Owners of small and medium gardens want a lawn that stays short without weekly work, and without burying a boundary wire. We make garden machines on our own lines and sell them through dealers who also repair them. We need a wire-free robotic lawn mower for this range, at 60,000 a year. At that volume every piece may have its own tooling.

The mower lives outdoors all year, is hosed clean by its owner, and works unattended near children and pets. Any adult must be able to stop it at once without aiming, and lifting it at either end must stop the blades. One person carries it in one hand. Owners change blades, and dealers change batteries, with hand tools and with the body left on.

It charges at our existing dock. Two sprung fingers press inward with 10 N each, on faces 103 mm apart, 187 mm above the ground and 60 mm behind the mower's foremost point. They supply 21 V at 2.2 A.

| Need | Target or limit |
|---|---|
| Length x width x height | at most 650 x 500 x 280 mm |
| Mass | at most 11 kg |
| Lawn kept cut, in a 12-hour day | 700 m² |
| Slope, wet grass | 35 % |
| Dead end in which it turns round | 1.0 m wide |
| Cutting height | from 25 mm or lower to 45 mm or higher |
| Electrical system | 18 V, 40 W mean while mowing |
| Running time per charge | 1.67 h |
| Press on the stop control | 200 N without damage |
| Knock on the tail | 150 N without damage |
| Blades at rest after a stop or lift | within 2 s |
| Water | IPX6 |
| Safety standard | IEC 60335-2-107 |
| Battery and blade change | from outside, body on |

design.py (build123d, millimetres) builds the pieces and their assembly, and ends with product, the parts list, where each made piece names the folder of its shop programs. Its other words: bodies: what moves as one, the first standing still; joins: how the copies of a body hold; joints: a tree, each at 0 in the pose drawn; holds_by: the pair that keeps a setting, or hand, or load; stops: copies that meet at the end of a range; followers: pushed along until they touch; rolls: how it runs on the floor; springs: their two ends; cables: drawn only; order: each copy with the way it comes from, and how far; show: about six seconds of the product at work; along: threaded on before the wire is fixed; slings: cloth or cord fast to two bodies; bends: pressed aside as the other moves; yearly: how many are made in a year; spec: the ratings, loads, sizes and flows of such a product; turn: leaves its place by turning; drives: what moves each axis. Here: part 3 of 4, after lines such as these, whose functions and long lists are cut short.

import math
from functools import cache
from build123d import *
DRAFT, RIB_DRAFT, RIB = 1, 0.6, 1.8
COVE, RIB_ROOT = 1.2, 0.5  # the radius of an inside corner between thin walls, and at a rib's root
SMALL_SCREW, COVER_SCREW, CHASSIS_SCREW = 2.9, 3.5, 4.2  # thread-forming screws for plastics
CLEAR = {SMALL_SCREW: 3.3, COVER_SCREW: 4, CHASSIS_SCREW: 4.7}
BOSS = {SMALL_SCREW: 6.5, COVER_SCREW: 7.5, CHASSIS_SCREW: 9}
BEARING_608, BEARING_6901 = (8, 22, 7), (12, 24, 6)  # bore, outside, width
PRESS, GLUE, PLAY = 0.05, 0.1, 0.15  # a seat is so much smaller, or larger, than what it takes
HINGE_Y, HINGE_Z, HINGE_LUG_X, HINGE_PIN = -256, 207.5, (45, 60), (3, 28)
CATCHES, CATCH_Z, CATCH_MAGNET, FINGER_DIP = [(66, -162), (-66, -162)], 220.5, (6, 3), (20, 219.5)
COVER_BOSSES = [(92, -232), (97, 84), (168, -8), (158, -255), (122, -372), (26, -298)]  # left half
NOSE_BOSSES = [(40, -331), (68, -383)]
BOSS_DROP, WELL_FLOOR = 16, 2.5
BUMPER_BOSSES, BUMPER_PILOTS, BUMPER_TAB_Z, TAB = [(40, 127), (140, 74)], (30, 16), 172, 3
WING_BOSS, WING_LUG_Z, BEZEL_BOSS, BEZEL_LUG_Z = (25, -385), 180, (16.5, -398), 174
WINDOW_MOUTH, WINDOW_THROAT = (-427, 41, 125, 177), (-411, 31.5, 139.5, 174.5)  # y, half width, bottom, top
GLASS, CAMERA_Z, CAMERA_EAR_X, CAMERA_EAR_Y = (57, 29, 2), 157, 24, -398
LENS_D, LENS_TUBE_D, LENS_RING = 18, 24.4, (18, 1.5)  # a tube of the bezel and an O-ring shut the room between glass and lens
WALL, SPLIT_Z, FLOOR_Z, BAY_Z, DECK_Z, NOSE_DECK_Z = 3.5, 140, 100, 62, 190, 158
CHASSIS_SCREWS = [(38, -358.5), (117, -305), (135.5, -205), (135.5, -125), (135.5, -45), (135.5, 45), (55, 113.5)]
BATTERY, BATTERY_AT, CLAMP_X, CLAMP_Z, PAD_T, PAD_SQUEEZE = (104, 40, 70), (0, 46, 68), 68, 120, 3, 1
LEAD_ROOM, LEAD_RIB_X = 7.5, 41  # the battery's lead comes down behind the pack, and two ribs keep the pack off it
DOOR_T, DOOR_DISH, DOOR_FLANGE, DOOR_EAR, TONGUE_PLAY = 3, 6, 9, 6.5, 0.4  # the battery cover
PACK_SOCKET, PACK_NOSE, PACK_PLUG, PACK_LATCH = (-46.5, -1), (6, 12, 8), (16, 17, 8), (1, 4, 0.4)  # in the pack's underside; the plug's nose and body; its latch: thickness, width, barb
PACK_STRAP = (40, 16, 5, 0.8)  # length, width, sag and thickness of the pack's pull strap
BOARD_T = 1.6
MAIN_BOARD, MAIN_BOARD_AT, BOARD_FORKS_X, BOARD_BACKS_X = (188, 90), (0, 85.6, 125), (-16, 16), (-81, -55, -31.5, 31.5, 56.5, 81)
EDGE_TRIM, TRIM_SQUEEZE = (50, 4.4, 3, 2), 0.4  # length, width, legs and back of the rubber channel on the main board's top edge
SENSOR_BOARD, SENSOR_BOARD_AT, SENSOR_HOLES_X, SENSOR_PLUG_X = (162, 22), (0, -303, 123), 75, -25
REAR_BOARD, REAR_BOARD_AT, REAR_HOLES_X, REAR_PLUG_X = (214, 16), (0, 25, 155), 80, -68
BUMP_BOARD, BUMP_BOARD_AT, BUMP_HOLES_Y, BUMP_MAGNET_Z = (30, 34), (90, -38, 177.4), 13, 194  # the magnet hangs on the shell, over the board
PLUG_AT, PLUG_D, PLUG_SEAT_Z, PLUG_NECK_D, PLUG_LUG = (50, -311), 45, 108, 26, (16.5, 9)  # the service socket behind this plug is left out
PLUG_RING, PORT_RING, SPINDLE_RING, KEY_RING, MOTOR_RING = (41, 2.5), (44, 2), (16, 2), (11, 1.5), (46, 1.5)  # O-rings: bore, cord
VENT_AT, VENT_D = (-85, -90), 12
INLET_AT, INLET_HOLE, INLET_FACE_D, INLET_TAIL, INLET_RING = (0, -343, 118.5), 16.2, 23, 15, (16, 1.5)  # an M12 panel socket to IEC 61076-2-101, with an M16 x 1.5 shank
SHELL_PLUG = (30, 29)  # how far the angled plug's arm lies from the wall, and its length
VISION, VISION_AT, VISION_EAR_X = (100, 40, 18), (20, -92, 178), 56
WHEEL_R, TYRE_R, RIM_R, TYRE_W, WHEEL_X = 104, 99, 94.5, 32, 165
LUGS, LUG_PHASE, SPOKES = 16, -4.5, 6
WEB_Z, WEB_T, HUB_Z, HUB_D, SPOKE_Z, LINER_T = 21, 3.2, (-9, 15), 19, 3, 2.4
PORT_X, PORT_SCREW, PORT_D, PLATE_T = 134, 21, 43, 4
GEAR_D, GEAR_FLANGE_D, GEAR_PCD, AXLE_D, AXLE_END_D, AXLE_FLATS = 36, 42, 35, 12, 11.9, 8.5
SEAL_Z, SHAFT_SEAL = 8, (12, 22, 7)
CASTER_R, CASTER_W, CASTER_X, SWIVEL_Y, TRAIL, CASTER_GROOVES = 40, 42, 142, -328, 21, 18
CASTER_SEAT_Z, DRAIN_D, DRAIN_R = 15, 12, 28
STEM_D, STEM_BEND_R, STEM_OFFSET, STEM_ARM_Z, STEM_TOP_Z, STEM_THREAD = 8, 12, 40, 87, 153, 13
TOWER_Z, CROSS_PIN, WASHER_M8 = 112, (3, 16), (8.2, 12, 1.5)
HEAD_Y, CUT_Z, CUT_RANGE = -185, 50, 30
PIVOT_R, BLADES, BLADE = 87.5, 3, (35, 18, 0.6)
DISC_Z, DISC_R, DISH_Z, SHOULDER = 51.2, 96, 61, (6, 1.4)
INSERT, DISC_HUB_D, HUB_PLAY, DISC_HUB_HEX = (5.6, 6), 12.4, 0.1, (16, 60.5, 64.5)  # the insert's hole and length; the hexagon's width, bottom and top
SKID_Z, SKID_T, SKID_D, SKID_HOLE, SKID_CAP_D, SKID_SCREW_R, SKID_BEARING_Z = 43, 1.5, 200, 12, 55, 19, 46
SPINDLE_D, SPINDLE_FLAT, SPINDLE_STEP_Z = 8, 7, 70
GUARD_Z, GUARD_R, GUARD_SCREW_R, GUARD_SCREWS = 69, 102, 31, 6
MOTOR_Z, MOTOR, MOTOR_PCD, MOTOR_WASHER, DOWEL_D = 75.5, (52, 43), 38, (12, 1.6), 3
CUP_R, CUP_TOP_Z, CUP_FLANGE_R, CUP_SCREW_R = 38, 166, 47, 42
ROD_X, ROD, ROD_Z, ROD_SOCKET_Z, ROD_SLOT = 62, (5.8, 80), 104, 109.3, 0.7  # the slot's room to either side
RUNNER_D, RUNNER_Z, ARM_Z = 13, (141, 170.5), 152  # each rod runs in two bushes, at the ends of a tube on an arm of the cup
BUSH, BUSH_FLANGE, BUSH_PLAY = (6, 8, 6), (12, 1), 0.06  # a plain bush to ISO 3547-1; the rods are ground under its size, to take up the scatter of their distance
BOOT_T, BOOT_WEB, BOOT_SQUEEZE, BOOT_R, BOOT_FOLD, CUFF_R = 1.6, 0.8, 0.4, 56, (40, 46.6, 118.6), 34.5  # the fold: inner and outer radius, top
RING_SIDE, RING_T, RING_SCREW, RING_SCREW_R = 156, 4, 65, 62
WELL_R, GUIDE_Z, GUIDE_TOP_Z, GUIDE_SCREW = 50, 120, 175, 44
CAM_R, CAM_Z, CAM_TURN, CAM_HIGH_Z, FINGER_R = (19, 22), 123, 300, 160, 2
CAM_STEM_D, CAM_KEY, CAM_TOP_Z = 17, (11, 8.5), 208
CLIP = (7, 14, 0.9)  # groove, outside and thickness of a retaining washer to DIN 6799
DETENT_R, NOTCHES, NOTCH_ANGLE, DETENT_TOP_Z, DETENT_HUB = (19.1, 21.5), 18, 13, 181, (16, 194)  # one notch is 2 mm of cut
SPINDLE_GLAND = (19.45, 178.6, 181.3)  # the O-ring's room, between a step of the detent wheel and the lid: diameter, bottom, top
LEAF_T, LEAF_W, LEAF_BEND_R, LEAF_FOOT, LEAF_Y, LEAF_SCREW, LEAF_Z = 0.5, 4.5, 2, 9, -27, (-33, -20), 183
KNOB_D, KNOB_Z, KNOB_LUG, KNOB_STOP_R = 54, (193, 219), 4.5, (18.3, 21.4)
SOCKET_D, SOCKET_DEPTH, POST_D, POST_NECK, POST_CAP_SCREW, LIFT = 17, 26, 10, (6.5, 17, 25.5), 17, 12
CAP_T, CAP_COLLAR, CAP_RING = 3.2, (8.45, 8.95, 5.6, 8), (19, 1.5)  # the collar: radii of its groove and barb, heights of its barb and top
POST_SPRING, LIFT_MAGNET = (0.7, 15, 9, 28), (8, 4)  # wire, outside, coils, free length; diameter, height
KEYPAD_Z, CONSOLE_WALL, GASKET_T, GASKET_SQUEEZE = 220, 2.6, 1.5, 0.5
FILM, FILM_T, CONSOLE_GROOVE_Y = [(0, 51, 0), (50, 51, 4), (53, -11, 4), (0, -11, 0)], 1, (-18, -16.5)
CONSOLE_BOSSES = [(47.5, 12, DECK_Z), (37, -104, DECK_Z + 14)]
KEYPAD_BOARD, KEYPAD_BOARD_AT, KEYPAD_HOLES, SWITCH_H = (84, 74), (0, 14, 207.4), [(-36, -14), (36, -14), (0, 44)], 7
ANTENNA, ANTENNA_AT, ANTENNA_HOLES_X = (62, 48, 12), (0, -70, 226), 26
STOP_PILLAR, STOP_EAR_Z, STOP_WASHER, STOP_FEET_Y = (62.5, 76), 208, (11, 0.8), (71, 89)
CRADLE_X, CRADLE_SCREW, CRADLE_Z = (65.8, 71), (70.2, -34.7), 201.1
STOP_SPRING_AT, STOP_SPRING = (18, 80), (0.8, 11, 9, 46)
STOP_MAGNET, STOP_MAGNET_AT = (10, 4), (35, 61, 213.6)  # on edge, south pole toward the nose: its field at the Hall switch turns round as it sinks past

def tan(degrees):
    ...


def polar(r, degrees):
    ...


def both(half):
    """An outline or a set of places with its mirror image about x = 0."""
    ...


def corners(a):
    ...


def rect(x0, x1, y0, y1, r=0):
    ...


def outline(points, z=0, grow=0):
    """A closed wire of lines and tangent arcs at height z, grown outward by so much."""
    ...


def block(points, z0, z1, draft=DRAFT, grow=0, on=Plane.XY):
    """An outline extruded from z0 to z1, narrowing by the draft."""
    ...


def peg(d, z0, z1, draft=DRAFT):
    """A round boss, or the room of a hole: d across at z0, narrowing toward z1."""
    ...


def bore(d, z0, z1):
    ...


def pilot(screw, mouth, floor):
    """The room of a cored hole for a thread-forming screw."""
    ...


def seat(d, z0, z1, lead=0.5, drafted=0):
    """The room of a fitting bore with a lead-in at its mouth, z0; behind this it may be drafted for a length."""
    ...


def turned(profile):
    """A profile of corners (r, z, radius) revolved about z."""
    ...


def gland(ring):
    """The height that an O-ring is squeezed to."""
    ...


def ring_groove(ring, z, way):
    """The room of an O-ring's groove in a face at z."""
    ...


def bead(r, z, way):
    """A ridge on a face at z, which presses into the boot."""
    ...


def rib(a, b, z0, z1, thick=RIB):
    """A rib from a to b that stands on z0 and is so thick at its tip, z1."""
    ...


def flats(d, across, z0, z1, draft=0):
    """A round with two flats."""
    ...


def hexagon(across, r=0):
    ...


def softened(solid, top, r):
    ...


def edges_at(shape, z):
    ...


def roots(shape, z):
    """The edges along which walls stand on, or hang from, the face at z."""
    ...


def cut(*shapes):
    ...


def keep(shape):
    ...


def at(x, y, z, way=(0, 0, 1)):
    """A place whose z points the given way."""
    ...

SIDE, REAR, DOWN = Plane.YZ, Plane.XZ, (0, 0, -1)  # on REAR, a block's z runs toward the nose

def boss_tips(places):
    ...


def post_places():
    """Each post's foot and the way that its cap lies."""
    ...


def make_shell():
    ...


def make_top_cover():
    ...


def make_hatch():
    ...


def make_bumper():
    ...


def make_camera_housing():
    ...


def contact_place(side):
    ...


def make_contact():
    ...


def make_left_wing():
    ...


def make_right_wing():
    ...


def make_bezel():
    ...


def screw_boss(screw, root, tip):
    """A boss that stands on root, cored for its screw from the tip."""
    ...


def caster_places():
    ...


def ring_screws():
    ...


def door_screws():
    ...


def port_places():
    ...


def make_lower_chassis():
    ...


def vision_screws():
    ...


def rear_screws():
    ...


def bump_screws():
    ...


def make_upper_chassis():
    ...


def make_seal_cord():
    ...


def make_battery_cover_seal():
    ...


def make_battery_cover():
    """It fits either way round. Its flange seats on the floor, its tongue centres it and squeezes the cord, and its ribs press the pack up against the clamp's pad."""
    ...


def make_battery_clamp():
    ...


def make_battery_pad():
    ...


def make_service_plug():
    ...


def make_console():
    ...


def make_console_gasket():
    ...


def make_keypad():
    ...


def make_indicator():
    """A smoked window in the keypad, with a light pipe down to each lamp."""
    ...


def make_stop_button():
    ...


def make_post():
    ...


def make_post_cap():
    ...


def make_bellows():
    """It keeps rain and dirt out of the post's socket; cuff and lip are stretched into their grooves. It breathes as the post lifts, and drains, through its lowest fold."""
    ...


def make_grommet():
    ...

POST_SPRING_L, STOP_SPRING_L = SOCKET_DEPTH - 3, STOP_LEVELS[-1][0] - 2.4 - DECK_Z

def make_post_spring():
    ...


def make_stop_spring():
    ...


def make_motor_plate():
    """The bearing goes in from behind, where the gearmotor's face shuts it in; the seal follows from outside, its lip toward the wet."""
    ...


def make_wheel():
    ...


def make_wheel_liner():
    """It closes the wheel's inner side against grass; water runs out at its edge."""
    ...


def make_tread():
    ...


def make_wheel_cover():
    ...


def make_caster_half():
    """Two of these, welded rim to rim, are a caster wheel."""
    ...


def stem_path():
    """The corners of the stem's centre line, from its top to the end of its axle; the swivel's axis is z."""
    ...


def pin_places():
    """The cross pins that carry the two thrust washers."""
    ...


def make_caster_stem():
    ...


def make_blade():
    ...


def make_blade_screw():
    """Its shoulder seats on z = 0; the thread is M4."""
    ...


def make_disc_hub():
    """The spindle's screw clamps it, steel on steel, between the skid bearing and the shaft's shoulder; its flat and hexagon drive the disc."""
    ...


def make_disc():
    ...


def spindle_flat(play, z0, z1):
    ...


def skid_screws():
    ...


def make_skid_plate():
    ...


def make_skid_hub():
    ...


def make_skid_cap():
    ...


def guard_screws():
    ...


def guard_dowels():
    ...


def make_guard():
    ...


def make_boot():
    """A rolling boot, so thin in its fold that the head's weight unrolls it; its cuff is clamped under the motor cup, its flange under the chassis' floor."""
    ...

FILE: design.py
def make_boot_ring():
    half, low = RING_SIDE / 2, FLOOR_Z - RING_T
    plan = rect(-half, half, -half, half, 18)
    with BuildPart() as ring:
        add(block(plan, FLOOR_Z, low))
        add(block(plan, low, low - 3, DRAFT, -0.5) - block(plan, low, low - 3, -DRAFT, -2.5))
        cut(bore(2 * BOOT_R + 2, FLOOR_Z, FLOOR_Z - BOOT_T), peg(2 * WELL_R - 5, low, FLOOR_Z))
        add(bead(BOOT_R - 3, FLOOR_Z - BOOT_T, 1))
        with Locations(ring_screws()):
            cut(peg(CLEAR[CHASSIS_SCREW], low, FLOOR_Z, -DRAFT))
    return ring.part


def cup_screws():
    return [polar(CUP_SCREW_R, angle) for angle in (45, 225)]


def lead_way(notch, y):
    """A notch (x, z, radius) that runs astern from y and flares."""
    return REAR * Solid.make_loft([outline(notch, -y), outline([(x * (y + 32) / y * 1.1, z, r) for x, z, r in notch], -y - 32)], ruled=True)


def motor_screws():
    return [polar(MOTOR_PCD / 2, angle) for angle in range(45, 360, 90)]


def make_motor_cup():
    r, top, foot, (low, high) = CUP_R, CUP_TOP_Z, GUARD_Z + 3, RUNNER_Z
    seat_z, spigot, boss, bush, arm = foot + BOOT_T, CUFF_R - 0.5, BOSS[COVER_SCREW] / 2, BUSH[2] - BUSH_FLANGE[1] + 0.5, RUNNER_D / 2 + 0.3
    with BuildPart() as cup:
        add(turned([(11.1, foot), (spigot, foot), (spigot, seat_z), (r, seat_z, 0.5), (r + 1, top - 3, COVE), (CUP_FLANGE_R, top - 3), (CUP_FLANGE_R, top), (r - 1.6, top), (r - 2.6, MOTOR_Z, 1), (11.1, MOTOR_Z)]))
        add(bead(CUFF_R + 1.7, seat_z, -1))
        cut(ring_groove(MOTOR_RING, MOTOR_Z, -1))
        with PolarLocations(0, 2):  # the arms
            add(block(rect(r + 2, ROD_X + arm, -arm, arm, arm), top, top - 3, 0))
            add([rib((r - 1, y), (ROD_X, y), top - 1, ARM_Z, 2) for y in (-3.6, 3.6)])
            with Locations((ROD_X, 0)):
                add([peg(RUNNER_D, top, end, RIB_DRAFT) for end in (low, high)])
                cut(seat(BUSH[1] - PRESS, low, low + bush), seat(BUSH[1] - PRESS, high, high - bush), peg(BUSH[1] - 0.5, low, high, RIB_DRAFT))
        with Locations(cup_screws()):
            add(peg(BOSS[COVER_SCREW], top - 3, top - 13.5))
            cut(pilot(COVER_SCREW, top, top - 11.5))
        with PolarLocations(GUARD_SCREW_R, GUARD_SCREWS):  # blind bosses, so that the cup stays tight
            add(block(rect(-boss, r - 1.2 - GUARD_SCREW_R, -boss, boss, 3), MOTOR_Z, foot + 13.5))
            cut(pilot(COVER_SCREW, foot, foot + 11.5))
        with Locations(guard_dowels()):
            add(peg(DOWEL_D, foot, GUARD_Z + 0.5, 2))
        with Locations((0, -MOTOR_PCD / 2)):  # this clocks the motor
            add(peg(DOWEL_D - 0.2, MOTOR_Z, MOTOR_Z + 3, 3))
        with Locations(motor_screws()):
            cut(bore(4.5, foot, MOTOR_Z))
        cut(lead_way([(-5, 138, 4), (5, 138, 4), (6.5, top + 1, 0), (-6.5, top + 1, 0)], 25))  # the motor's lead leaves here
    return cup.part


FINGER_Z = CAM_HIGH_Z + FINGER_R / math.cos(math.atan(CUT_RANGE / math.radians(CAM_TURN) / CAM_R[0]))


def make_follower():
    """The cup's lid; its finger rides on the height cam."""
    low, high = CUP_TOP_Z, CUP_TOP_Z + 2.6
    with BuildPart() as follower:
        add(bore(2 * CUP_FLANGE_R, low, high))
        cut(bore(2 * CAM_R[1] + 4, low, high))
        finger = [(-FINGER_R, FINGER_Z - FINGER_R, FINGER_R), (FINGER_R, FINGER_Z - FINGER_R, FINGER_R), (FINGER_R + 0.1, high), (-FINGER_R - 0.1, high)]
        add(block(finger, 15, 31, 0, on=REAR) & block(rect(-5, 5, -29, 1.5 - CAM_R[0]), high, CAM_HIGH_Z - 1))
        with Locations(cup_screws()):
            cut(bore(CLEAR[COVER_SCREW], low, high))
    return follower.part


@cache
def cam_blank():
    """A drum whose rim climbs as a helix, with a post between its ends; the finger stands at -90 degrees."""
    lead, over, floor = CUT_RANGE * 360 / CAM_TURN, 14, CAM_Z + 2.6
    start = -90 - CAM_TURN - over
    helices = [Edge.make_helix(lead, lead * (CAM_TURN + 2 * over) / 360, r, (0, 0, CAM_HIGH_Z - lead * (CAM_TURN + over) / 360)).rotate(Axis.Z, start) for r in (CAM_R[0] - 2, CAM_R[1] + 2)]
    side = math.degrees((FINGER_R + 1.5) / CAM_R[0])
    gap = [(*polar(r, angle), 0) for r, angle in ((10, -90 + side + 6), (30, -90 + side - 2.4), (30, 270 - CAM_TURN - side + 2.4), (10, 270 - CAM_TURN - side - 6))]
    with BuildPart() as cam:
        add(Solid.extrude(Face.make_surface_from_curves(*helices), (0, 0, -45)))
        add(block(gap, CUP_TOP_Z - 0.5, CAM_Z - 1, -0.5, -0.15))
        keep(turned([(CAM_R[0] - 0.4, CAM_Z + 1), (CAM_R[1] + 0.4, CAM_Z + 1), (CAM_R[1] - 0.1, CUP_TOP_Z), (CAM_R[0] + 0.1, CUP_TOP_Z)]))
        add(peg(2 * CAM_R[1] + 1.6, CAM_Z, floor))
        add(peg(CAM_STEM_D - 0.1, GUIDE_TOP_Z + 0.1, floor, -0.5))
        fillet([e for e in edges_at(cam.part, floor) if e.radius < CAM_R[0]], COVE)
        add(flats(*CAM_KEY, GUIDE_TOP_Z, CAM_TOP_Z, 0.5))
        cut(peg(CAM_STEM_D - 4.4, CAM_Z, GUIDE_TOP_Z - 3, RIB_DRAFT), peg(4.4, GUIDE_TOP_Z - 4, DETENT_HUB[1] - 2), pilot(COVER_SCREW, CAM_TOP_Z, CAM_TOP_Z - 11.5))
    return cam.part


def make_height_cam():
    """The cutting head hangs on it, and it hangs by a clip on the detent wheel."""
    with BuildPart() as cam:
        add(cam_blank())
        cut(turned(rect(CLIP[0] / 2, CAM_KEY[0], DETENT_HUB[1], DETENT_HUB[1] + CLIP[2] + 0.05)))
    return cam.part


def make_height_guide():
    top, side, half = GUIDE_TOP_Z, GUIDE_SCREW + 8, RUNNER_D / 2 + 2.2
    pods = rect(-ROD_X - half, ROD_X + half, -half, half, half)  # the cup's arms move in these
    with BuildPart() as guide:
        add(peg(2 * WELL_R + 5.6, GUIDE_Z, top))
        add(block(pods, GUIDE_Z, top, DRAFT, 2.8))
        fillet([e for e in guide.edges() if e.bounding_box().size.Z > 1 and half < abs(e.center().Y) and abs(e.center().X) < ROD_X - half], 3)
        fillet(edges_at(guide.part, top), 3)
        add([block(rect(-side - 3, side + 3, -side - 3, side + 3, 10), GUIDE_Z, GUIDE_Z + 3), block(pods, GUIDE_Z, GUIDE_Z + 3, DRAFT, 5)])
        fillet(roots(guide.part, GUIDE_Z + 3), 1.5)
        cut(peg(2 * WELL_R, GUIDE_Z, top - 3), block(pods, GUIDE_Z, top - 3))
        add(peg(CAM_STEM_D + 6, top - 3, top - 13))
        fillet(edges_at(guide.part, top - 3), 1.5)
        cut(peg(CAM_STEM_D + 0.15, top, top - 13, -0.5))
        with Locations((-ROD_X, 0), (ROD_X, 0)):
            add(peg(12, top, ROD_Z + ROD[1] + 2))
            cut(seat(ROD[0] - PRESS, top - 3, ROD_Z + ROD[1]))
        with PolarLocations(0, 2):
            with Locations(LEAF_SCREW):
                screw_boss(SMALL_SCREW, top - 1.5, LEAF_Z)
            add(rib(*((LEAF_SCREW[0] + s * 5, LEAF_Y - 1.25) for s in (-1, 1)), top, DETENT_TOP_Z - 1))  # a leaf leans on this
        with Locations(corners(GUIDE_SCREW)):
            cut(bore(CLEAR[COVER_SCREW], GUIDE_Z, GUIDE_Z + 3))
        cut(lead_way([(-7, GUIDE_Z - 1, 0), (7, GUIDE_Z - 1, 0), (5.5, top - 10, 4), (-5.5, top - 10, 4)], 42))  # the motor's lead passes here
    return guide.part


def key_socket(z0, z1):
    """The room for the cam's keyed stem between two heights."""
    taper = 2 * (z0 - GUIDE_TOP_Z) * tan(0.5) - PLAY
    return flats(CAM_KEY[0] - taper, CAM_KEY[1] - taper, z0, z1, 0.5)


def make_detent_wheel():
    low, pitch = GUIDE_TOP_Z + 0.1, 360 / NOTCHES
    teeth = [(*polar(DETENT_R[abs(s)], -90 + k * pitch + s * NOTCH_ANGLE / 2), 0.5) for k in range(NOTCHES) for s in (-1, 0, 1)]
    with BuildPart() as wheel:
        add(block(teeth, low, DETENT_TOP_Z, 0))
        cut(peg(2 * DETENT_R[0] - 4, DETENT_TOP_Z, low + 2.6))
        fillet(edges_at(wheel.part, low + 2.6), COVE)
        add(peg(DETENT_HUB[0] - 0.05, DETENT_HUB[1], low + 2, -0.5))
        add(peg(SPINDLE_GLAND[0] - 0.5, low + 2, SPINDLE_GLAND[1]))
        fillet(roots(wheel.part, low + 2.6), COVE / 2)
        cut(key_socket(low, DETENT_HUB[1]), bore(KEY_RING[0] + 4, low, low + gland(KEY_RING)))
    return wheel.part


def leaf_path():
    """The corners of the detent leaf's centre line, from its root to beyond the nose that lies in a notch."""
    tip = Vector(polar(DETENT_R[1], NOTCH_ANGLE / 2)) - Vector(DETENT_R[0], 0)
    apex = (LEAF_BEND_R + LEAF_T / 2) * math.sqrt(2) - DETENT_R[0] - (LEAF_BEND_R + LEAF_T) * tip.length / tip.Y
    return [(LEAF_SCREW[0] - LEAF_FOOT / 2, LEAF_Y), (LEAF_SCREW[0] + LEAF_FOOT, LEAF_Y), (-3.4, apex - 3.4), (0, apex), (3.6, apex - 3.6)]


def make_detent_leaf():
    """A strip on edge; its foot is screwed down on z = 0."""
    (x, y), middle = LEAF_SCREW, LEAF_BEND_R + LEAF_T / 2
    with BuildPart() as leaf:
        with BuildSketch(Plane.XY.offset(-LEAF_BEND_R - 0.5)):
            with BuildLine():
                FilletPolyline(*leaf_path(), radius=middle)
            trace(line_width=LEAF_T)
        extrude(amount=-LEAF_W)
        with BuildSketch(SIDE.offset(x)):
            with BuildLine():
                FilletPolyline((y + LEAF_FOOT / 2, LEAF_T / 2), (LEAF_Y, LEAF_T / 2), (LEAF_Y, -LEAF_W), radius=middle)
            trace(line_width=LEAF_T)
        extrude(amount=LEAF_FOOT / 2, both=True)
        with Locations(LEAF_SCREW):
            cut(bore(CLEAR[SMALL_SCREW], 0, LEAF_T))
    return leaf.part


def make_knob():
    (low, top), r, hub_z = KNOB_Z, KNOB_D / 2, DETENT_HUB[1] + CLIP[2] + 0.4
    lobes = [(*polar(r + 1.5 if k % 2 else r - 3, -120 + 30 * k), 7) for k in range(12)]
    with BuildPart() as knob:
        add(softened(block(lobes, low, top, 3), top, 2))
        add(block([(-3, 4 - r), (0, -r - 4, 0.6), (3, 4 - r)], low, low + 4, 3))  # pointer
        cut(block(lobes, low, top - 2.4, 3, -2.4))
        add(peg(15.6, hub_z, top - 2, -DRAFT))
        fillet(edges_at(knob.part, top - 2.4), COVE)
        add(rib((KNOB_STOP_R[0] - 3, 0), (r, 0), top - 2, low + 0.5, KNOB_LUG) & block(lobes, low, top, 3, -1))  # this lug meets the stop on the deck
        cut(key_socket(hub_z, CAM_TOP_Z), bore(CLEAR[COVER_SCREW], CAM_TOP_Z, top), peg(10.5, top, CAM_TOP_Z + 2.6))
    return knob.part


# ---- Circuit boards, bare
def make_board(size, holes=()):
    with BuildPart() as board:
        with BuildSketch():
            RectangleRounded(*size, 2)
            for place in holes:
                with Locations(place):
                    Circle(1.6, mode=Mode.SUBTRACT)
        extrude(amount=BOARD_T)
    return board.part


def make_main_board():
    return make_board(MAIN_BOARD)


def make_sensor_board():
    return make_board(SENSOR_BOARD, [(s * SENSOR_HOLES_X, 0) for s in (-1, 1)])


def make_rear_board():
    return make_board(REAR_BOARD, [(s * REAR_HOLES_X, 0) for s in (-1, 1)])


def make_bump_board():
    return make_board(BUMP_BOARD, [(0, s * BUMP_HOLES_Y) for s in (-1, 1)])


def make_keypad_board():
    return make_board(KEYPAD_BOARD, [(x, y - KEYPAD_BOARD_AT[1]) for x, y in KEYPAD_HOLES])


# ---- Bought parts
def revolved(profile, *holes):
    with BuildPart() as part:
        add(turned(profile))
        if holes:
            cut(*holes)
    return part.part


def make_tapping_screw(d, length):
    r, high = 0.95 * d, 0.83 * d
    return revolved([(0, -length), (0.1 * d, -length), (d / 2, 0.8 * d - length), (d / 2, 0), (r, 0), (r, 0.55 * high), (0.62 * d, high), (0, high)], block(hexagon(0.75 * d), high, 0.4 * high, 0))


def make_button_screw(d, length):
    r, high = 0.95 * d, 0.55 * d
    return revolved([(0, -length), (0.38 * d, -length), (d / 2, 0.12 * d - length), (d / 2, 0), (r, 0), (r, 0.2 * high), (0.7 * r, 0.8 * high), (0.4 * d, high), (0, high)], block(hexagon(0.6 * d), high, 0.4 * high, 0))


def make_ring(inside, outside, width):
    """A washer or a bearing ring, standing on z = 0."""
    return revolved(rect(inside / 2, outside / 2, 0, width))


def make_inner_ring(inside, outside, width):
    return make_ring(inside, inside + (outside - inside) * 0.32, width)


def make_outer_ring(inside, outside, width):
    return make_ring(inside + (outside - inside) * 0.32 + 0.2, outside, width)


def make_insert():
    """Its knurls, 6.3 across, melt into the hole's wall and aren't drawn"""
    return revolved(rect(2, INSERT[0] / 2, -INSERT[1], 0))


def make_washer_screw(screw, d, thick):
    """A screw with its captive washer, which bears on z = 0."""
    with BuildPart() as whole:
        add(Pos(0, 0, thick) * screw)
        add(bore(d, 0, thick))
    return whole.part


def make_bush():
    """Its flange lies on z = 0; the bore is as it closes in its seat."""
    (inside, outside, length), (flange, thick) = BUSH, BUSH_FLANGE
    r, end = (inside + BUSH_PLAY) / 2, thick - length
    return revolved([(r, end), (outside / 2 - 0.3, end), (outside / 2, end + 0.5), (outside / 2, 0), (flange / 2, 0), (flange / 2, thick), (r + 0.4, thick), (r, thick - 0.4)])


def make_clip():
    groove, outside, thick = CLIP
    with BuildPart() as clip:
        add(make_ring(*CLIP))
        cut(block(both([(0.42 * groove, 0), (0.42 * groove, -0.3 * groove), (0.6 * groove, -outside / 2)]), 0, thick, 0))
    return clip.part


def make_edge_trim():
    """It sits on an edge that lies along x at z = 0."""
    length, width, legs, back = EDGE_TRIM
    with BuildPart() as trim:
        add(block(both([(BOARD_T / 2, 0), (BOARD_T / 2 - 0.15, -legs), (width / 2, -legs), (width / 2, back, 0.6)]), -length / 2, length / 2, 0, on=SIDE))
    return trim.part


def make_inlet():
    """Its flange and O-ring bear on z = 0."""
    return revolved([(0, -INLET_TAIL), (6.5, -INLET_TAIL), (6.5, -11), (8, -11), (8, gland(INLET_RING)), (10, gland(INLET_RING)), (10, 0), (11, 0), (11, 4), (6, 4), (6, 13.5), (5.5, 14),
                     (4.2, 14), (4.2, 5), (0, 5)])


def make_inlet_nut():
    with BuildPart() as nut:
        add(block(hexagon(19), 0, 3, 0))
        cut(bore(16, 0, 3))
    return nut.part


def make_shell_plug():
    """An angled plug, in the inlet's coordinates; its arm points along x."""
    bend, arm = SHELL_PLUG
    with BuildPart() as plug:
        add(turned([(0, 5.5), (4.1, 5.5), (4.1, 14), (6, 14), (6, 5), (10, 5, 1), (10, 18, 1), (7.5, 18), (7.5, bend + 7.5, 3), (0, bend + 7.5)]))
        add(at(0, 0, bend, (1, 0, 0)) * peg(13, 0, arm, 3))
    return plug.part


def make_pin(d, length):
    c = min(d, length) / 10
    return revolved([(0, 0), (d / 2 - c, 0), (d / 2, c), (d / 2, length - c), (d / 2 - c, length), (0, length)])


def make_lock_nut():
    with BuildPart() as nut:
        add(block(hexagon(13), 0, 6.8, 0))
        add(peg(12.2, 6.8, 9.2, 20))
        cut(bore(8, 0, 9.2))
    return nut.part


def make_o_ring(inside, cord):
    with BuildPart() as ring:
        Torus((inside + cord) / 2, cord / 2)
    return ring.part


def make_gearmotor():
    """The case; z = 0 is its mounting face."""
    r = GEAR_D / 2
    holes = [Pos(*polar(GEAR_PCD / 2, angle)) * bore(3, 0, -6) for angle in range(0, 360, 90)]
    return revolved([(0, 0), (GEAR_FLANGE_D / 2, 0), (GEAR_FLANGE_D / 2, -7), (r, -7), (r, -48), (r - 1.5, -48), (r - 1.5, -51), (r - 0.5, -51), (r - 0.5, -92), (r - 2, -92), (r - 2, -100, 2), (0, -100)],
                    bore(AXLE_D + 0.1, 0, -16), bore(17, 0, -0.5), *holes)


def make_gearmotor_shaft():
    """Only the bearing's seat is full size; each step has a lead-in."""
    shoulder, nut, r, seat_z = WHEEL_X + HUB_Z[0] - PORT_X, WHEEL_X + HUB_Z[1] - PORT_X, AXLE_END_D / 2, BEARING_6901[2]
    with BuildPart() as shaft:
        add(turned([(0, -15.9), (AXLE_D / 2, -15.9), (AXLE_D / 2, seat_z), (r, seat_z + 1), (r, nut - 1.6), (r - 0.5, nut - 0.1), (4, nut - 0.1), (4, nut + 12), (3.3, nut + 13), (0, nut + 13)]))  # M8
        for s in (-1, 1):  # the wheel's washer seats on the end of these flats
            cut(block([(s * AXLE_FLATS / 2, nut), (s * AXLE_FLATS / 2, shoulder), (s * (r - 0.4), shoulder), (s * (r + 0.1), shoulder - 1.5), (s * (r + 0.1), nut)], -r - 1, r + 1, 0, on=SIDE))
    return shaft.part

def make_cutting_motor():
    r, top = MOTOR[0] / 2, MOTOR_Z + MOTOR[1]
    holes = [*(Pos(place) * bore(4, MOTOR_Z, MOTOR_Z + 8) for place in motor_screws()), Pos(0, -MOTOR_PCD / 2) * bore(DOWEL_D, MOTOR_Z, MOTOR_Z + 4)]
    return revolved([(0, MOTOR_Z - 2), (11, MOTOR_Z - 2), (11, MOTOR_Z), (r, MOTOR_Z), (r, top, 2), (0, top)], bore(10.1, MOTOR_Z - 2, MOTOR_Z + 8), bore(30.4, MOTOR_Z + 9, top - 5), bore(10.1, MOTOR_Z, top - 2), *holes)


def make_cutting_rotor():
    top = MOTOR_Z + MOTOR[1]
    with BuildPart() as rotor:
        add(bore(10, SPINDLE_STEP_Z, top - 2.1))
        add(bore(29.6, MOTOR_Z + 9.1, top - 5.1))
        add(spindle_flat(0, SKID_BEARING_Z + 0.3, SPINDLE_STEP_Z))
        cut(bore(4, SKID_BEARING_Z, SKID_BEARING_Z + 12))  # M4
    return rotor.part


def pack_nose(grow=0):
    """The nose of the battery's plug, keyed by a cut corner."""
    x, y = PACK_NOSE[0] / 2, PACK_NOSE[1] / 2
    return block([(-x, -y), (x, -y), (x, y), (2 - x, y), (-x, y - 2)], 0, PACK_NOSE[2] + grow, 0, grow)


def pack_latch(grow=0):
    """The plug's latch, ahead of its nose; the barb has a ramp each way."""
    (thick, width, barb), high, y = PACK_LATCH, PACK_NOSE[2], -PACK_NOSE[1] / 2 - 1
    arm = [(y, 0), (y, high), (y - thick, high), (y - thick - barb, high - 1.2), (y - thick - barb, high - 1.6), (y - thick, high - 2.2), (y - thick, 0)]
    return block(arm, -width / 2 - grow, width / 2 + grow, 0, grow, SIDE)


def make_battery():
    length, width, sag, thick = PACK_STRAP
    strap = both([(length / 2, 1), (length / 2 - sag, -sag, 4)])
    with BuildPart() as pack:
        with BuildSketch():
            RectangleRounded(*BATTERY[:2], 9)
        extrude(amount=BATTERY[2])
        fillet(pack.edges().group_by(Axis.Z)[-1], 2)
        add(block(strap, -width / 2, width / 2, 0, on=REAR) - block(strap, -width / 2, width / 2, 0, -thick, REAR))
        with Locations(PACK_SOCKET):
            cut(pack_nose(PLAY), pack_latch(0.05), block(rect(-PACK_LATCH[1] / 2 - 0.05, PACK_LATCH[1] / 2 + 0.05, -PACK_NOSE[1] / 2 - 1, 0), 0, PACK_NOSE[2] + 0.05, 0))
    return pack.part


def make_battery_plug():
    """An angled plug; it seats on z = 0, is gripped across y, and its lead leaves beside the grip."""
    width, length, high = PACK_PLUG
    with BuildPart() as plug:
        add(block(rect(-width / 4, 3 * width / 4, -length / 2, length / 2, 2), 0, -high, 0))
        add([pack_nose(), pack_latch()])
    return plug.part


def make_glass():
    with BuildPart() as glass:
        with BuildSketch():
            RectangleRounded(*GLASS[:2], 2)
        extrude(amount=GLASS[2])
    return glass.part


def make_camera():
    """Its ears lie on z = 0, and it looks along -z."""
    with BuildPart() as camera:
        add(block(rect(-CAMERA_EAR_X - 4, CAMERA_EAR_X + 4, -12, 12, 3), 0, BOARD_T, 0))
        add(block(rect(-19, 19, -12, 12, 2), BOARD_T, 22, 0))
        add(turned([(0, 0), (LENS_D / 2, 0), (LENS_D / 2, -4), (7, -4), (7, -9), (5, -9), (0, -10)]))
        with Locations((-CAMERA_EAR_X, 0), (CAMERA_EAR_X, 0)):
            cut(bore(3.2, 0, BOARD_T))
    return camera.part


def make_vision_module():
    """A finned case that hangs under z = 0 by two ears."""
    w, d, high = VISION
    with BuildPart() as module:
        add(block(rect(-VISION_EAR_X - 5, VISION_EAR_X + 5, -d / 2, d / 2, 4), 0, -2, 0))
        add(block(rect(-w / 2, w / 2, -d / 2, d / 2, 2), -2, -high, 0))
        with GridLocations(7, 1, 11, 1):
            cut(block(rect(-2, 2, -d, d), 6 - high, -high, 0))
        with Locations((-VISION_EAR_X, 0), (VISION_EAR_X, 0)):
            cut(bore(3.2, 0, -2))
    return module.part


def make_shaft_seal():
    r, outside, w = SHAFT_SEAL[0] / 2, SHAFT_SEAL[1] / 2, SHAFT_SEAL[2]
    return revolved([(r + 1.5, w), (outside, w), (outside, 0), (outside - 1.3, 0), (outside - 1.3, w - 2), (r + 2.2, w - 2), (r + 2.6, 0.4), (r + 1.6, 0.4), (r - 0.2, 2), (r + 1.4, w - 2)])


def make_antenna():
    w, d, high = ANTENNA
    with BuildPart() as antenna:
        add(block(rect(-w / 2, w / 2, -d / 2, d / 2, 8), 0, BOARD_T, 0))
        add(block(rect(-18, 18, -18, 18, 3), BOARD_T, high - 4, 0))
        add(block(rect(-12.5, 12.5, -12.5, 12.5, 3), high - 4, high, 0))
        add(block(rect(-16, 16, -16, 16, 1), 0, -4, 0))
        with Locations((-ANTENNA_HOLES_X, 0), (ANTENNA_HOLES_X, 0)):
            cut(bore(3.2, 0, BOARD_T))
    return antenna.part


def make_vent():
    r = VENT_D / 2
    return revolved([(0, 5), (r + 2.5, 5, 1.5), (r + 2.5, 0), (r + 0.2, 0), (r + 0.2, -WALL), (r + 0.7, -WALL), (r - 0.4, -WALL - 3), (r - 2, -WALL - 3), (r - 2, 2), (0, 2)])


# ---- Where the copies lie
def pointing_up(places, z):
    """Screws that go in from below, with their heads at z."""
    return [at(x, y, z, DOWN) for x, y in places]


def pointing_down(places, z):
    return [Pos(x, y, z) for x, y in places]


SIDES = (1, -1)  # left, right
HEAD, PORTS, CASTERS = Pos(0, HEAD_Y), port_places()[::-1], [Pos(x, y) for x, y in caster_places()[::-1]]
WHEELS = [at(s * WHEEL_X, 0, WHEEL_R, (s, 0, 0)) for s in SIDES]
AXLES = [caster * at(0, TRAIL, CASTER_R, (s, 0, 0)) for caster in CASTERS for s in SIDES]
SWIVEL_SEATS = [caster * Pos(0, 0, z) for caster in CASTERS for z in (TOWER_Z, SPLIT_Z - BEARING_608[2])]
AXLE_SEATS = [axle * Pos(0, 0, CASTER_SEAT_Z - BEARING_608[2]) for axle in AXLES]
PIVOTS = [HEAD * Rot(0, 0, 360 * k / BLADES) * Pos(PIVOT_R, 0) for k in range(BLADES)]
MOUNTS = sorted(post_places(), key=lambda place: place.position.Y)  # the front pair first
AXLE_WASHER, WHEEL_WASHER = (5.3, 10, 1), (8.4, 16, 1.6)
INLET, BOARD_EDGE = at(*INLET_AT, (0, -1, 0)), Pos(0, MAIN_BOARD_AT[1] - BOARD_T / 2, MAIN_BOARD_AT[2] + MAIN_BOARD[1] / 2)
BUSHES = [HEAD * at(s * ROD_X, 0, z, (0, 0, way)) for z, way in zip(RUNNER_Z, (-1, 1)) for s in SIDES]  # the lower pair first
LEAVES = [HEAD * Rot(0, 0, angle) for angle in (0, 180)]
CAMERA = at(0, CAMERA_EAR_Y, CAMERA_Z, (0, 1, 0))

if __name__ == "__main__":
    small_screw, cover_screw, chassis_screw = make_tapping_screw(SMALL_SCREW, 9.5), make_tapping_screw(COVER_SCREW, 13), make_tapping_screw(CHASSIS_SCREW, 16)
    inner_608, outer_608, inner_6901, outer_6901 = make_inner_ring(*BEARING_608), make_outer_ring(*BEARING_608), make_inner_ring(*BEARING_6901), make_outer_ring(*BEARING_6901)
    gearmotor, gearmotor_shaft, motor_plate, wheel, tread, wheel_cover = make_gearmotor(), make_gearmotor_shaft(), make_motor_plate(), make_wheel(), make_tread(), make_wheel_cover()
    caster_half, caster_stem, spacer, cross_pin, lock_nut = make_caster_half(), make_caster_stem(), make_ring(*WASHER_M8), make_pin(*CROSS_PIN), make_lock_nut()
    post, post_cap, post_spring, grommet, stop_spring, leaf = make_post(), make_post_cap(), make_post_spring(), make_grommet(), make_stop_spring(), make_detent_leaf()
    lift_magnet, stop_magnet, catch_magnet = make_pin(*LIFT_MAGNET), make_pin(*STOP_MAGNET), make_pin(*CATCH_MAGNET)
    blade, blade_screw, insert, contact, rod, hinge_pin = make_blade(), make_blade_screw(), make_insert(), make_contact(), make_pin(*ROD), make_pin(*HINGE_PIN)
    port_ring, shaft_seal, gear_screw, motor_screw, axle_screw = make_o_ring(*PORT_RING), make_shaft_seal(), make_button_screw(3, 8), make_washer_screw(make_button_screw(4, 12), *MOTOR_WASHER), make_button_screw(5, 10)
    swivel_sleeve, axle_sleeve = make_ring(*WASHER_M8[:2], SPLIT_Z - TOWER_Z - 2 * BEARING_608[2]), make_ring(*WASHER_M8[:2], 2 * (CASTER_SEAT_Z - BEARING_608[2]))
    axle_washer, wheel_washer, stop_screw = make_ring(*AXLE_WASHER), make_ring(*WHEEL_WASHER), make_washer_screw(small_screw, *STOP_WASHER)
    bellows, cap_ring, bush, wheel_liner = make_bellows(), make_o_ring(*CAP_RING), make_bush(), make_wheel_liner()
    assembly = Compound(children=[
        Location() * make_lower_chassis(),  # Lower chassis-1
        Location() * make_upper_chassis(),  # Upper chassis-1
        Location() * make_seal_cord(),  # Seal cord-1
        *[place * chassis_screw for place in pointing_up(both(CHASSIS_SCREWS), SPLIT_Z - 3)],  # Chassis screw
        Pos(PLUG_AT) * make_service_plug(),  # Service plug-1
        Pos(*PLUG_AT, PLUG_SEAT_Z - 2.1) * make_o_ring(*PLUG_RING),  # Plug O-ring-1
        INLET * make_inlet(),  # Inlet-1
        INLET * Pos(0, 0, gland(INLET_RING) / 2) * make_o_ring(*INLET_RING),  # Inlet O-ring-1
        INLET * Pos(0, 0, -WALL - 3) * make_inlet_nut(),  # Inlet nut-1
        INLET * make_shell_plug(),  # Shell plug-1
        Pos(*VENT_AT, DECK_Z) * make_vent(),  # Vent-1
        Pos(BATTERY_AT) * make_battery(),  # Battery-1
        Pos(BATTERY_AT) * Pos(PACK_SOCKET) * make_battery_plug(),  # Battery plug-1
        Location() * make_battery_cover(),  # Battery cover-1
        Location() * make_battery_cover_seal(),  # Battery cover seal-1
        *[place * chassis_screw for place in pointing_up(door_screws(), BAY_Z - DOOR_T)],  # Battery cover screw
        Pos(BATTERY_AT) * Pos(0, 0, BATTERY[2] - PAD_SQUEEZE) * make_battery_pad(),  # Battery pad-1
        Pos(0, BATTERY_AT[1]) * make_battery_clamp(),  # Battery clamp-1
        *[place * chassis_screw for place in pointing_down(both([(CLAMP_X, BATTERY_AT[1])]), CLAMP_Z + 3)],  # Clamp screw
        at(*MAIN_BOARD_AT, (0, -1, 0)) * make_main_board(),  # Main board-1
        BOARD_EDGE * make_edge_trim(),  # Edge trim-1
        Pos(SENSOR_BOARD_AT) * make_sensor_board(),  # Sensor board-1
        *[place * small_screw for place in pointing_down(both([(SENSOR_HOLES_X, SENSOR_BOARD_AT[1])]), SENSOR_BOARD_AT[2] + BOARD_T)],  # Sensor screw
        Pos(REAR_BOARD_AT) * make_rear_board(),  # Rear board-1
        *[place * small_screw for place in pointing_up(rear_screws(), REAR_BOARD_AT[2])],  # Rear board screw
        Pos(BUMP_BOARD_AT) * make_bump_board(),  # Bump board-1
        *[place * small_screw for place in pointing_up(bump_screws(), BUMP_BOARD_AT[2])],  # Bump board screw
        Pos(VISION_AT) * make_vision_module(),  # Vision module-1
        *[place * small_screw for place in pointing_up(vision_screws(), VISION_AT[2] - 2)],  # Vision screw
        Location() * make_console(),  # Console-1
        Pos(0, 0, DECK_Z) * make_console_gasket(),  # Console gasket-1
        *[at(x, y, z - WALL, DOWN) * cover_screw for x, y, z in both(CONSOLE_BOSSES)],  # Console screw
        Pos(0, 0, KEYPAD_Z - FILM_T) * make_keypad(),  # Keypad-1
        Pos(0, 0, KEYPAD_Z - FILM_T) * make_indicator(),  # Indicator-1
        Pos(KEYPAD_BOARD_AT) * make_keypad_board(),  # Keypad board-1
        *[place * small_screw for place in pointing_up(KEYPAD_HOLES, KEYPAD_BOARD_AT[2])],  # Keypad screw
        Pos(ANTENNA_AT) * make_antenna(),  # Antenna-1
        *[place * small_screw for place in pointing_up(both([(ANTENNA_HOLES_X, ANTENNA_AT[1])]), ANTENNA_AT[2])],  # Antenna screw
        Location() * make_stop_button(),  # Stop button-1
        *[Pos(x, y, DECK_Z) * stop_spring for x, y in both([STOP_SPRING_AT])],  # Stop spring
        *[at(x, y - STOP_MAGNET[1] / 2, z, (0, 1, 0)) * stop_magnet for x, y, z in both([STOP_MAGNET_AT])],  # Stop magnet
        *[place * stop_screw for place in pointing_down(both([STOP_PILLAR]), STOP_EAR_Z)],  # Stop screw
        *[place * stop_screw for place in pointing_down(both([CRADLE_SCREW]), CRADLE_Z)],  # Cradle screw
        *[port * motor_plate for port in PORTS],  # Motor plate
        *[port * Pos(0, 0, gland(PORT_RING) / 2) * port_ring for port in PORTS],  # Port O-ring
        *[port * Pos(x, y, PLATE_T) * cover_screw for port in PORTS for x, y in corners(PORT_SCREW)],  # Port screw
        *[port * gearmotor for port in PORTS],  # Gearmotor
        *[port * gearmotor_shaft for port in PORTS],  # Gearmotor shaft
        *[port * Pos(*polar(GEAR_PCD / 2, angle), PLATE_T) * gear_screw for port in PORTS for angle in range(0, 360, 90)],  # Gearmotor screw
        *[port * inner_6901 for port in PORTS],  # Axle bearing inner
        *[port * outer_6901 for port in PORTS],  # Axle bearing outer
        *[port * at(0, 0, SEAL_Z + SHAFT_SEAL[2], DOWN) * shaft_seal for port in PORTS],  # Shaft seal
        *[place * wheel for place in WHEELS],  # Wheel
        *[place * Rot(0, 0, LUG_PHASE) * tread for place in WHEELS],  # Tread
        *[place * wheel_liner for place in WHEELS],  # Wheel liner
        *[place * wheel_cover for place in WHEELS],  # Wheel cover
        *[place * Pos(0, 0, HUB_Z[1]) * wheel_washer for place in WHEELS],  # Wheel washer
        *[place * Pos(0, 0, HUB_Z[1] + WHEEL_WASHER[2]) * lock_nut for place in WHEELS],  # Wheel nut
        *[caster * caster_stem for caster in CASTERS],  # Caster stem
        *[place * inner_608 for place in SWIVEL_SEATS],  # Swivel bearing inner
        *[place * outer_608 for place in SWIVEL_SEATS],  # Swivel bearing outer
        *[caster * Pos(0, 0, z) * spacer for caster in CASTERS for z in (TOWER_Z - WASHER_M8[2], SPLIT_Z)],  # Swivel washer
        *[caster * Pos(0, 0, TOWER_Z + BEARING_608[2]) * swivel_sleeve for caster in CASTERS],  # Swivel sleeve
        *[axle * Pos(0, 0, BEARING_608[2] - CASTER_SEAT_Z) * axle_sleeve for axle in AXLES[::2]],  # Axle sleeve
        *[caster * Pos(0, 0, SPLIT_Z + WASHER_M8[2]) * lock_nut for caster in CASTERS],  # Swivel nut
        *[caster * place * Pos(0, 0, -CROSS_PIN[1] / 2) * cross_pin for caster in CASTERS for place in pin_places()],  # Cross pin
        *[axle * caster_half for axle in AXLES],  # Caster half
        *[place * inner_608 for place in AXLE_SEATS],  # Caster bearing inner
        *[place * outer_608 for place in AXLE_SEATS],  # Caster bearing outer
        *[axle * Pos(0, 0, CASTER_SEAT_Z) * spacer for axle in AXLES[::2]],  # Caster washer
        *[axle * Pos(0, 0, CASTER_SEAT_Z) * axle_washer for axle in AXLES[1::2]],  # Axle washer
        *[axle * Pos(0, 0, CASTER_SEAT_Z + AXLE_WASHER[2]) * axle_screw for axle in AXLES[1::2]],  # Axle screw
        HEAD * make_height_guide(),  # Height guide-1
        *[HEAD * place * cover_screw for place in pointing_down(corners(GUIDE_SCREW), GUIDE_Z + 3)],  # Guide screw
        *[HEAD * Pos(s * ROD_X, 0, ROD_Z) * rod for s in SIDES],  # Guide rod
        HEAD * make_height_cam(),  # Height cam-1
        HEAD * make_detent_wheel(),  # Detent wheel-1
        HEAD * Pos(0, 0, DETENT_HUB[1]) * make_clip(),  # Cam clip-1
        *[place * Pos(0, 0, LEAF_Z) * leaf for place in LEAVES],  # Detent leaf
        *[place * Pos(*LEAF_SCREW, LEAF_Z + LEAF_T) * small_screw for place in LEAVES],  # Leaf screw
        HEAD * Pos(0, 0, GUIDE_TOP_Z + 0.1 + gland(KEY_RING) / 2) * make_o_ring(*KEY_RING),  # Key O-ring-1
        HEAD * Pos(0, 0, SPINDLE_GLAND[1] + SPINDLE_RING[1] / 2) * make_o_ring(*SPINDLE_RING),  # Spindle O-ring-1
        HEAD * make_knob(),  # Knob-1
        HEAD * Pos(0, 0, CAM_TOP_Z + 2.6) * cover_screw,  # Knob screw-1
        HEAD * make_motor_cup(),  # Motor cup-1
        *[place * bush for place in BUSHES],  # Guide bush
        HEAD * make_follower(),  # Follower-1
        *[HEAD * place * cover_screw for place in pointing_down(cup_screws(), CUP_TOP_Z + 2.6)],  # Follower screw
        HEAD * Pos(0, 0, MOTOR_Z - gland(MOTOR_RING) / 2) * make_o_ring(*MOTOR_RING),  # Motor O-ring-1
        HEAD * make_cutting_motor(),  # Cutting motor-1
        HEAD * make_cutting_rotor(),  # Cutting rotor-1
        *[HEAD * place * motor_screw for place in pointing_up(motor_screws(), GUARD_Z + 3)],  # Motor screw
        HEAD * make_guard(),  # Guard-1
        *[HEAD * place * cover_screw for place in pointing_up(guard_screws(), GUARD_Z)],  # Guard screw
        HEAD * make_boot(),  # Boot-1
        HEAD * make_boot_ring(),  # Boot ring-1
        *[HEAD * place * chassis_screw for place in pointing_up(ring_screws(), FLOOR_Z - RING_T)],  # Ring screw
        HEAD * make_disc(),  # Disc-1
        HEAD * make_disc_hub(),  # Disc hub-1
        *[pivot * at(0, 0, DISC_Z, DOWN) * insert for pivot in PIVOTS],  # Insert
        *[pivot * Pos(0, 0, CUT_Z) * blade for pivot in PIVOTS],  # Blade
        *[pivot * at(0, 0, DISC_Z, DOWN) * blade_screw for pivot in PIVOTS],  # Blade screw
        HEAD * Pos(0, 0, SKID_BEARING_Z) * inner_608,  # Skid bearing inner-1
        HEAD * Pos(0, 0, SKID_BEARING_Z) * outer_608,  # Skid bearing outer-1
        HEAD * at(0, 0, SKID_BEARING_Z, DOWN) * motor_screw,  # Spindle screw-1
        HEAD * make_skid_hub(),  # Skid hub-1
        HEAD * Pos(0, 0, SKID_Z) * make_skid_plate(),  # Skid plate-1
        HEAD * make_skid_cap(),  # Skid cap-1
        *[HEAD * place * cover_screw for place in pointing_up(skid_screws(), SKID_Z - 2)],  # Skid screw
        *[mount * post for mount in MOUNTS],  # Post
        *[mount * Pos(0, 0, -SOCKET_DEPTH) * lift_magnet for mount in MOUNTS],  # Lift magnet
        *[mount * Pos(0, 0, -POST_SPRING_L) * post_spring for mount in MOUNTS],  # Post spring
        *[mount * post_cap for mount in MOUNTS],  # Post cap
        *[mount * Pos(0, 0, gland(CAP_RING) / 2) * cap_ring for mount in MOUNTS],  # Cap O-ring
        *[mount * Pos(s * POST_CAP_SCREW, 0, CAP_T) * small_screw for mount in MOUNTS for s in SIDES],  # Cap screw
        *[mount * bellows for mount in MOUNTS],  # Bellows
        *[mount * grommet for mount in MOUNTS],  # Grommet
        Location() * make_shell(),  # Shell-1
        Pos(*BUMP_BOARD_AT[:2], BUMP_MAGNET_Z) * stop_magnet,  # Bump magnet-1
        Location() * make_top_cover(),  # Top cover-1
        *[at(x, y, z - WELL_FLOOR, DOWN) * cover_screw for x, y, z in boss_tips(COVER_BOSSES)],  # Cover screw
        Location() * make_hatch(),  # Hatch-1
        *[at(s * HINGE_LUG_X[0], HINGE_Y, HINGE_Z, (s, 0, 0)) * hinge_pin for s in SIDES],  # Hinge pin
        *[Pos(x, y, CATCH_Z + PLAY) * catch_magnet for x, y in CATCHES],  # Hatch magnet
        *[at(x, y, CATCH_Z - PLAY, DOWN) * catch_magnet for x, y in CATCHES],  # Shell magnet
        Location() * make_bumper(),  # Bumper-1
        *[place * chassis_screw for place in pointing_up(both(BUMPER_BOSSES), BUMPER_TAB_Z - TAB)],  # Bumper screw
        Location() * make_camera_housing(),  # Camera housing-1
        *[at(x, y, z - WELL_FLOOR, DOWN) * cover_screw for x, y, z in boss_tips(NOSE_BOSSES)],  # Nose screw
        Location() * make_left_wing(),  # Left wing-1
        Location() * make_right_wing(),  # Right wing-1
        *[contact_place(s) * contact for s in SIDES],  # Contact
        *[place * small_screw for place in pointing_up(both([WING_BOSS]), WING_LUG_Z - TAB)],  # Wing screw
        Location() * make_bezel(),  # Bezel-1
        *[place * small_screw for place in pointing_up(both([BEZEL_BOSS]), BEZEL_LUG_Z - 2)],  # Bezel screw
        at(0, WINDOW_THROAT[0], CAMERA_Z, (0, 1, 0)) * make_glass(),  # Glass-1
        CAMERA * make_camera(),  # Camera-1
        CAMERA * Pos(0, 0, -gland(LENS_RING) / 2) * make_o_ring(*LENS_RING),  # Lens O-ring-1
        *[CAMERA * Pos(s * CAMERA_EAR_X, 0, BOARD_T) * small_screw for s in SIDES],  # Camera screw
    ])


# ---- The product
def made(name, material, finish, **more):
    return {name: {"folder": name.lower().replace(" ", "_"), "material": material, "finish": finish, **more}}


def bought(what, *names, **more):
    return {name: {"bought": what, **more} for name in names}


def sealed_bearing(number, sizes, grams, *names):
    what = f"ball bearing {number}-2RS, stainless, {' x '.join(map(str, sizes))}"
    return {f"{name} bearing {ring}": {"bought": what, "material": "stainless steel", "finish": "stainless steel", "grams": grams * thirds / 3}
            for name in names for ring, thirds in (("inner", 1), ("outer", 2))}


def locked_screw(d, pitch, length, grams, *names, more="", washer=0):
    what = f"button head screw M{d} x {length}, stainless, with a thread-locking patch{more}"
    return bought(what, *names, material="stainless steel", finish="stainless steel", grams=grams, threads=[thread(True, d, pitch, (0, 0, 0), (0, 0, washer - length))])


def copies(name, *numbers):
    return [f"{name}-{k}" for k in numbers]


def first(name, count):
    return copies(name, *range(1, count + 1))


def one(*names):
    return [f"{name}-1" for name in names]


def put(what, way, travel, **more):
    return {"put": [what] if isinstance(what, str) else what, "from": list(way), "travel": travel, **more}


def group(name, base, *steps):
    return {"group": name, "steps": [{"put": [base] if isinstance(base, str) else base}, *steps]}


def thread(male, d, pitch, start, end):
    return {"male": male, "d": d, "pitch": pitch, "from": list(start), "to": list(end)}


def lead(d, finish, *points):
    """A cable through points (x, y, z, way), which lie on the chassis unless a body's name comes first."""
    points = [p if isinstance(p[0], str) else ("chassis", *p) for p in points]
    return {"d": d, "finish": finish, "through": [[body, [x, y, z], list(way)] for body, x, y, z, way in points]}


MATT, GLOSS, BLACK, RUBBER = "#4d4e50 matt plastic", "#464a52 gloss plastic", "#222324 plastic", "black rubber"
UP, LEFT, RIGHT, AHEAD, ASTERN = (0, 0, 1), (1, 0, 0), (-1, 0, 0), (0, -1, 0), (0, 1, 0)
GEARMOTOR = "brushless planetary gear motor 36 mm, 169:1, 18 V 25 W, 35 rpm, 4.5 N m, with Hall sensors"

CUTTING_MOTOR = "brushless motor 52 mm, 18 V 30 W, 2500 rpm, 0.11 N m, with Hall sensors and sealed ball bearings"
NUT_Z = WHEEL_X + HUB_Z[1] - PORT_X
PLUG_Y, PLUG_Z = MAIN_BOARD_AT[1] - BOARD_T - 7, MAIN_BOARD_AT[2] + 37  # the row of plugs along the main board's top
PLUGS_X = {"sensor": -86, "right motor": -68, "cutting motor": -44, "rear": -26, "keypad": -5.5, "antenna": 15, "bump": 26, "vision": 37, "battery": 49.5, "charge": 61.5, "left motor": 79}
UNDER_REAR = 34, 151.5  # y, z: here the lower chassis' cables pass between the battery clamp and the rear board
LEAD_Y = BATTERY_AT[1] + (BATTERY[1] + LEAD_ROOM) / 2  # here the battery's lead runs down between the pack and the main board
PACK_PLUG_END = PACK_SOCKET[0] + PACK_PLUG[0] / 2, BATTERY_AT[1] + PACK_SOCKET[1] + PACK_PLUG[1] / 2, BATTERY_AT[2] - PACK_PLUG[2] / 2
IN_SOCKET = [(PACK_SOCKET[0], BATTERY_AT[1] + PACK_SOCKET[1], BATTERY_AT[2] + z, UP) for z in (0, PACK_NOSE[2] + PLAY)]  # the way of its cores, through the plug to the pack's pins
INLET_END, PLUG_END = (0, INLET_AT[1] + INLET_TAIL, INLET_AT[2]), (SHELL_PLUG[1], INLET_AT[1] - SHELL_PLUG[0], INLET_AT[2])
IN_PLUG = [(x, INLET_AT[1] - out, INLET_AT[2], way) for x, out, way in ((0, 5, AHEAD), (0, SHELL_PLUG[0] / 2, AHEAD), (SHELL_PLUG[0] / 2, SHELL_PLUG[0], LEFT))]  # the lead's way from the socket's pins
HAND, CHARGE_LEADS = ("left", "right"), [(1, "red rubber"), (-1, RUBBER)]


def plug(name, x=0):
    return PLUGS_X[name] + x, PLUG_Y, PLUG_Z, AHEAD


def drive_steps(k, way):
    back = [-v for v in way]
    return [
        group(f"gearmotor {k}", [f"Gearmotor-{k}", f"Gearmotor shaft-{k}"]),
        group(f"drive {k}", f"Motor plate-{k}", put(bearing("Axle bearing", k), back, 15), put(f"Port O-ring-{k}", back, 10), put(f"@gearmotor {k}", back, 70),
              put(copies("Gearmotor screw", *range(4 * k - 3, 4 * k + 1)), way, 25), put(f"Shaft seal-{k}", way, 60)),  # the seal goes on over a fitting sleeve
        put(f"@drive {k}", way, 130),
        put(copies("Port screw", *range(4 * k - 3, 4 * k + 1)), way, 25),
    ]


def wheel_steps(k, way):
    # The tread is injected round the wheel in a second mould
    return [group(f"wheel {k}", f"Wheel-{k}", {"put": [f"Tread-{k}"], "in_place": "poured"}, put(f"Wheel liner-{k}", [-v for v in way], 20)), put(f"@wheel {k}", way, 60),
            put(f"Wheel washer-{k}", way, 30), put(f"Wheel nut-{k}", way, 30), put(f"Wheel cover-{k}", way, 40)]


def bearing(name, k):
    return [f"{name} inner-{k}", f"{name} outer-{k}"]


def caster_steps(k):
    a, b = 2 * k - 1, 2 * k
    return [
        put(bearing("Swivel bearing", a), DOWN, 60), put(f"Swivel sleeve-{k}", UP, 30), put(bearing("Swivel bearing", b), UP, 20),
        group(f"caster wheel {k}", f"Caster half-{a}", put(f"Caster half-{b}", RIGHT, 20), put(bearing("Caster bearing", a), LEFT, 25), put(f"Axle sleeve-{k}", RIGHT, 40),
              put(bearing("Caster bearing", b), RIGHT, 25)),
        group(f"caster {k}", f"Caster stem-{k}", put(f"Cross pin-{a}", RIGHT, 20), put(f"Cross pin-{b}", (0, TRAIL, CASTER_R - STEM_ARM_Z), 20), put(f"Caster washer-{k}", RIGHT, 40),
              put(f"@caster wheel {k}", RIGHT, 50), put(f"Axle washer-{k}", RIGHT, 20), put(f"Axle screw-{k}", RIGHT, 25), put(f"Swivel washer-{a}", UP, 50)),
        put(f"@caster {k}", DOWN, 100), put(f"Swivel washer-{b}", UP, 20), put(f"Swivel nut-{k}", UP, 20),
    ]


product = {
    "name": "Wire-free robotic lawn mower",
    "yearly": 60000,
    "pieces": {
        **made("Shell", "ASA", MATT), **made("Top cover", "ASA", GLOSS), **made("Hatch", "ASA", MATT), **made("Bumper", "ASA", MATT),
        **made("Camera housing", "ASA", MATT), **made("Left wing", "ASA", MATT), **made("Right wing", "ASA", MATT), **made("Bezel", "ASA", MATT),
        **made("Contact", "phosphor bronze", "bronze"), **made("Console", "ASA", MATT), **made("Console gasket", "foam", "black foam"),
        **made("Keypad", "TPU", "#58595b rubber"), **made("Indicator", "PC", "#1c1d20 gloss plastic"),
        **made("Stop button", "ASA", "#e0452e plastic"), **made("Stop spring", "stainless steel 304", "stainless steel"),
        **made("Lower chassis", "ASA", MATT), **made("Upper chassis", "ASA", MATT), **made("Service plug", "ASA", BLACK),
        **made("Battery clamp", "PA6-GF30", BLACK), **made("Battery pad", "foam", "black foam"), **made("Battery cover", "ASA", MATT),
        **made("Main board", "FR4", "green"), **made("Sensor board", "FR4", "green"), **made("Rear board", "FR4", "green"), **made("Bump board", "FR4", "green"), **made("Keypad board", "FR4", "green"),
        **made("Motor plate", "PA6-GF30", BLACK), **made("Wheel", "ASA", "#a9abad plastic"), **made("Tread", "TPU", RUBBER), **made("Wheel cover", "ASA", MATT),
        **made("Wheel liner", "ASA", BLACK), **made("Caster half", "ASA", "#2f3032 plastic"),
        **made("Caster stem", "stainless steel 304", "stainless steel", threads=[
            thread(True, STEM_D, 1.25, stem_path()[0], (0, 0, STEM_TOP_Z - STEM_THREAD)), thread(False, 5, 0.8, stem_path()[-1], Vector(stem_path()[-1]) + (12, 0, 0))]),
        **made("Height guide", "PA6-GF30", BLACK), **made("Height cam", "acetal (POM)", "white plastic"), **made("Detent wheel", "acetal (POM)", "white plastic"),
        **made("Detent leaf", "stainless spring steel 301", "stainless steel", flexible=True), **made("Knob", "ASA", "#e0672e plastic"),
        **made("Motor cup", "PA6-GF30", BLACK), **made("Follower", "PA6-GF30", BLACK), **made("Guard", "ASA", BLACK), **made("Boot", "rubber EPDM", RUBBER), **made("Boot ring", "ASA", BLACK),
        **made("Disc", "PA6-GF30", BLACK), **made("Disc hub", "sintered stainless steel", "stainless steel"), **made("Blade", "stainless steel 420", "stainless steel"),
        **made("Blade screw", "bolt steel 23MnB4", "zinc steel", threads=[thread(True, 4, 0.7, (0, 0, -1), (0, 0, -6))]),
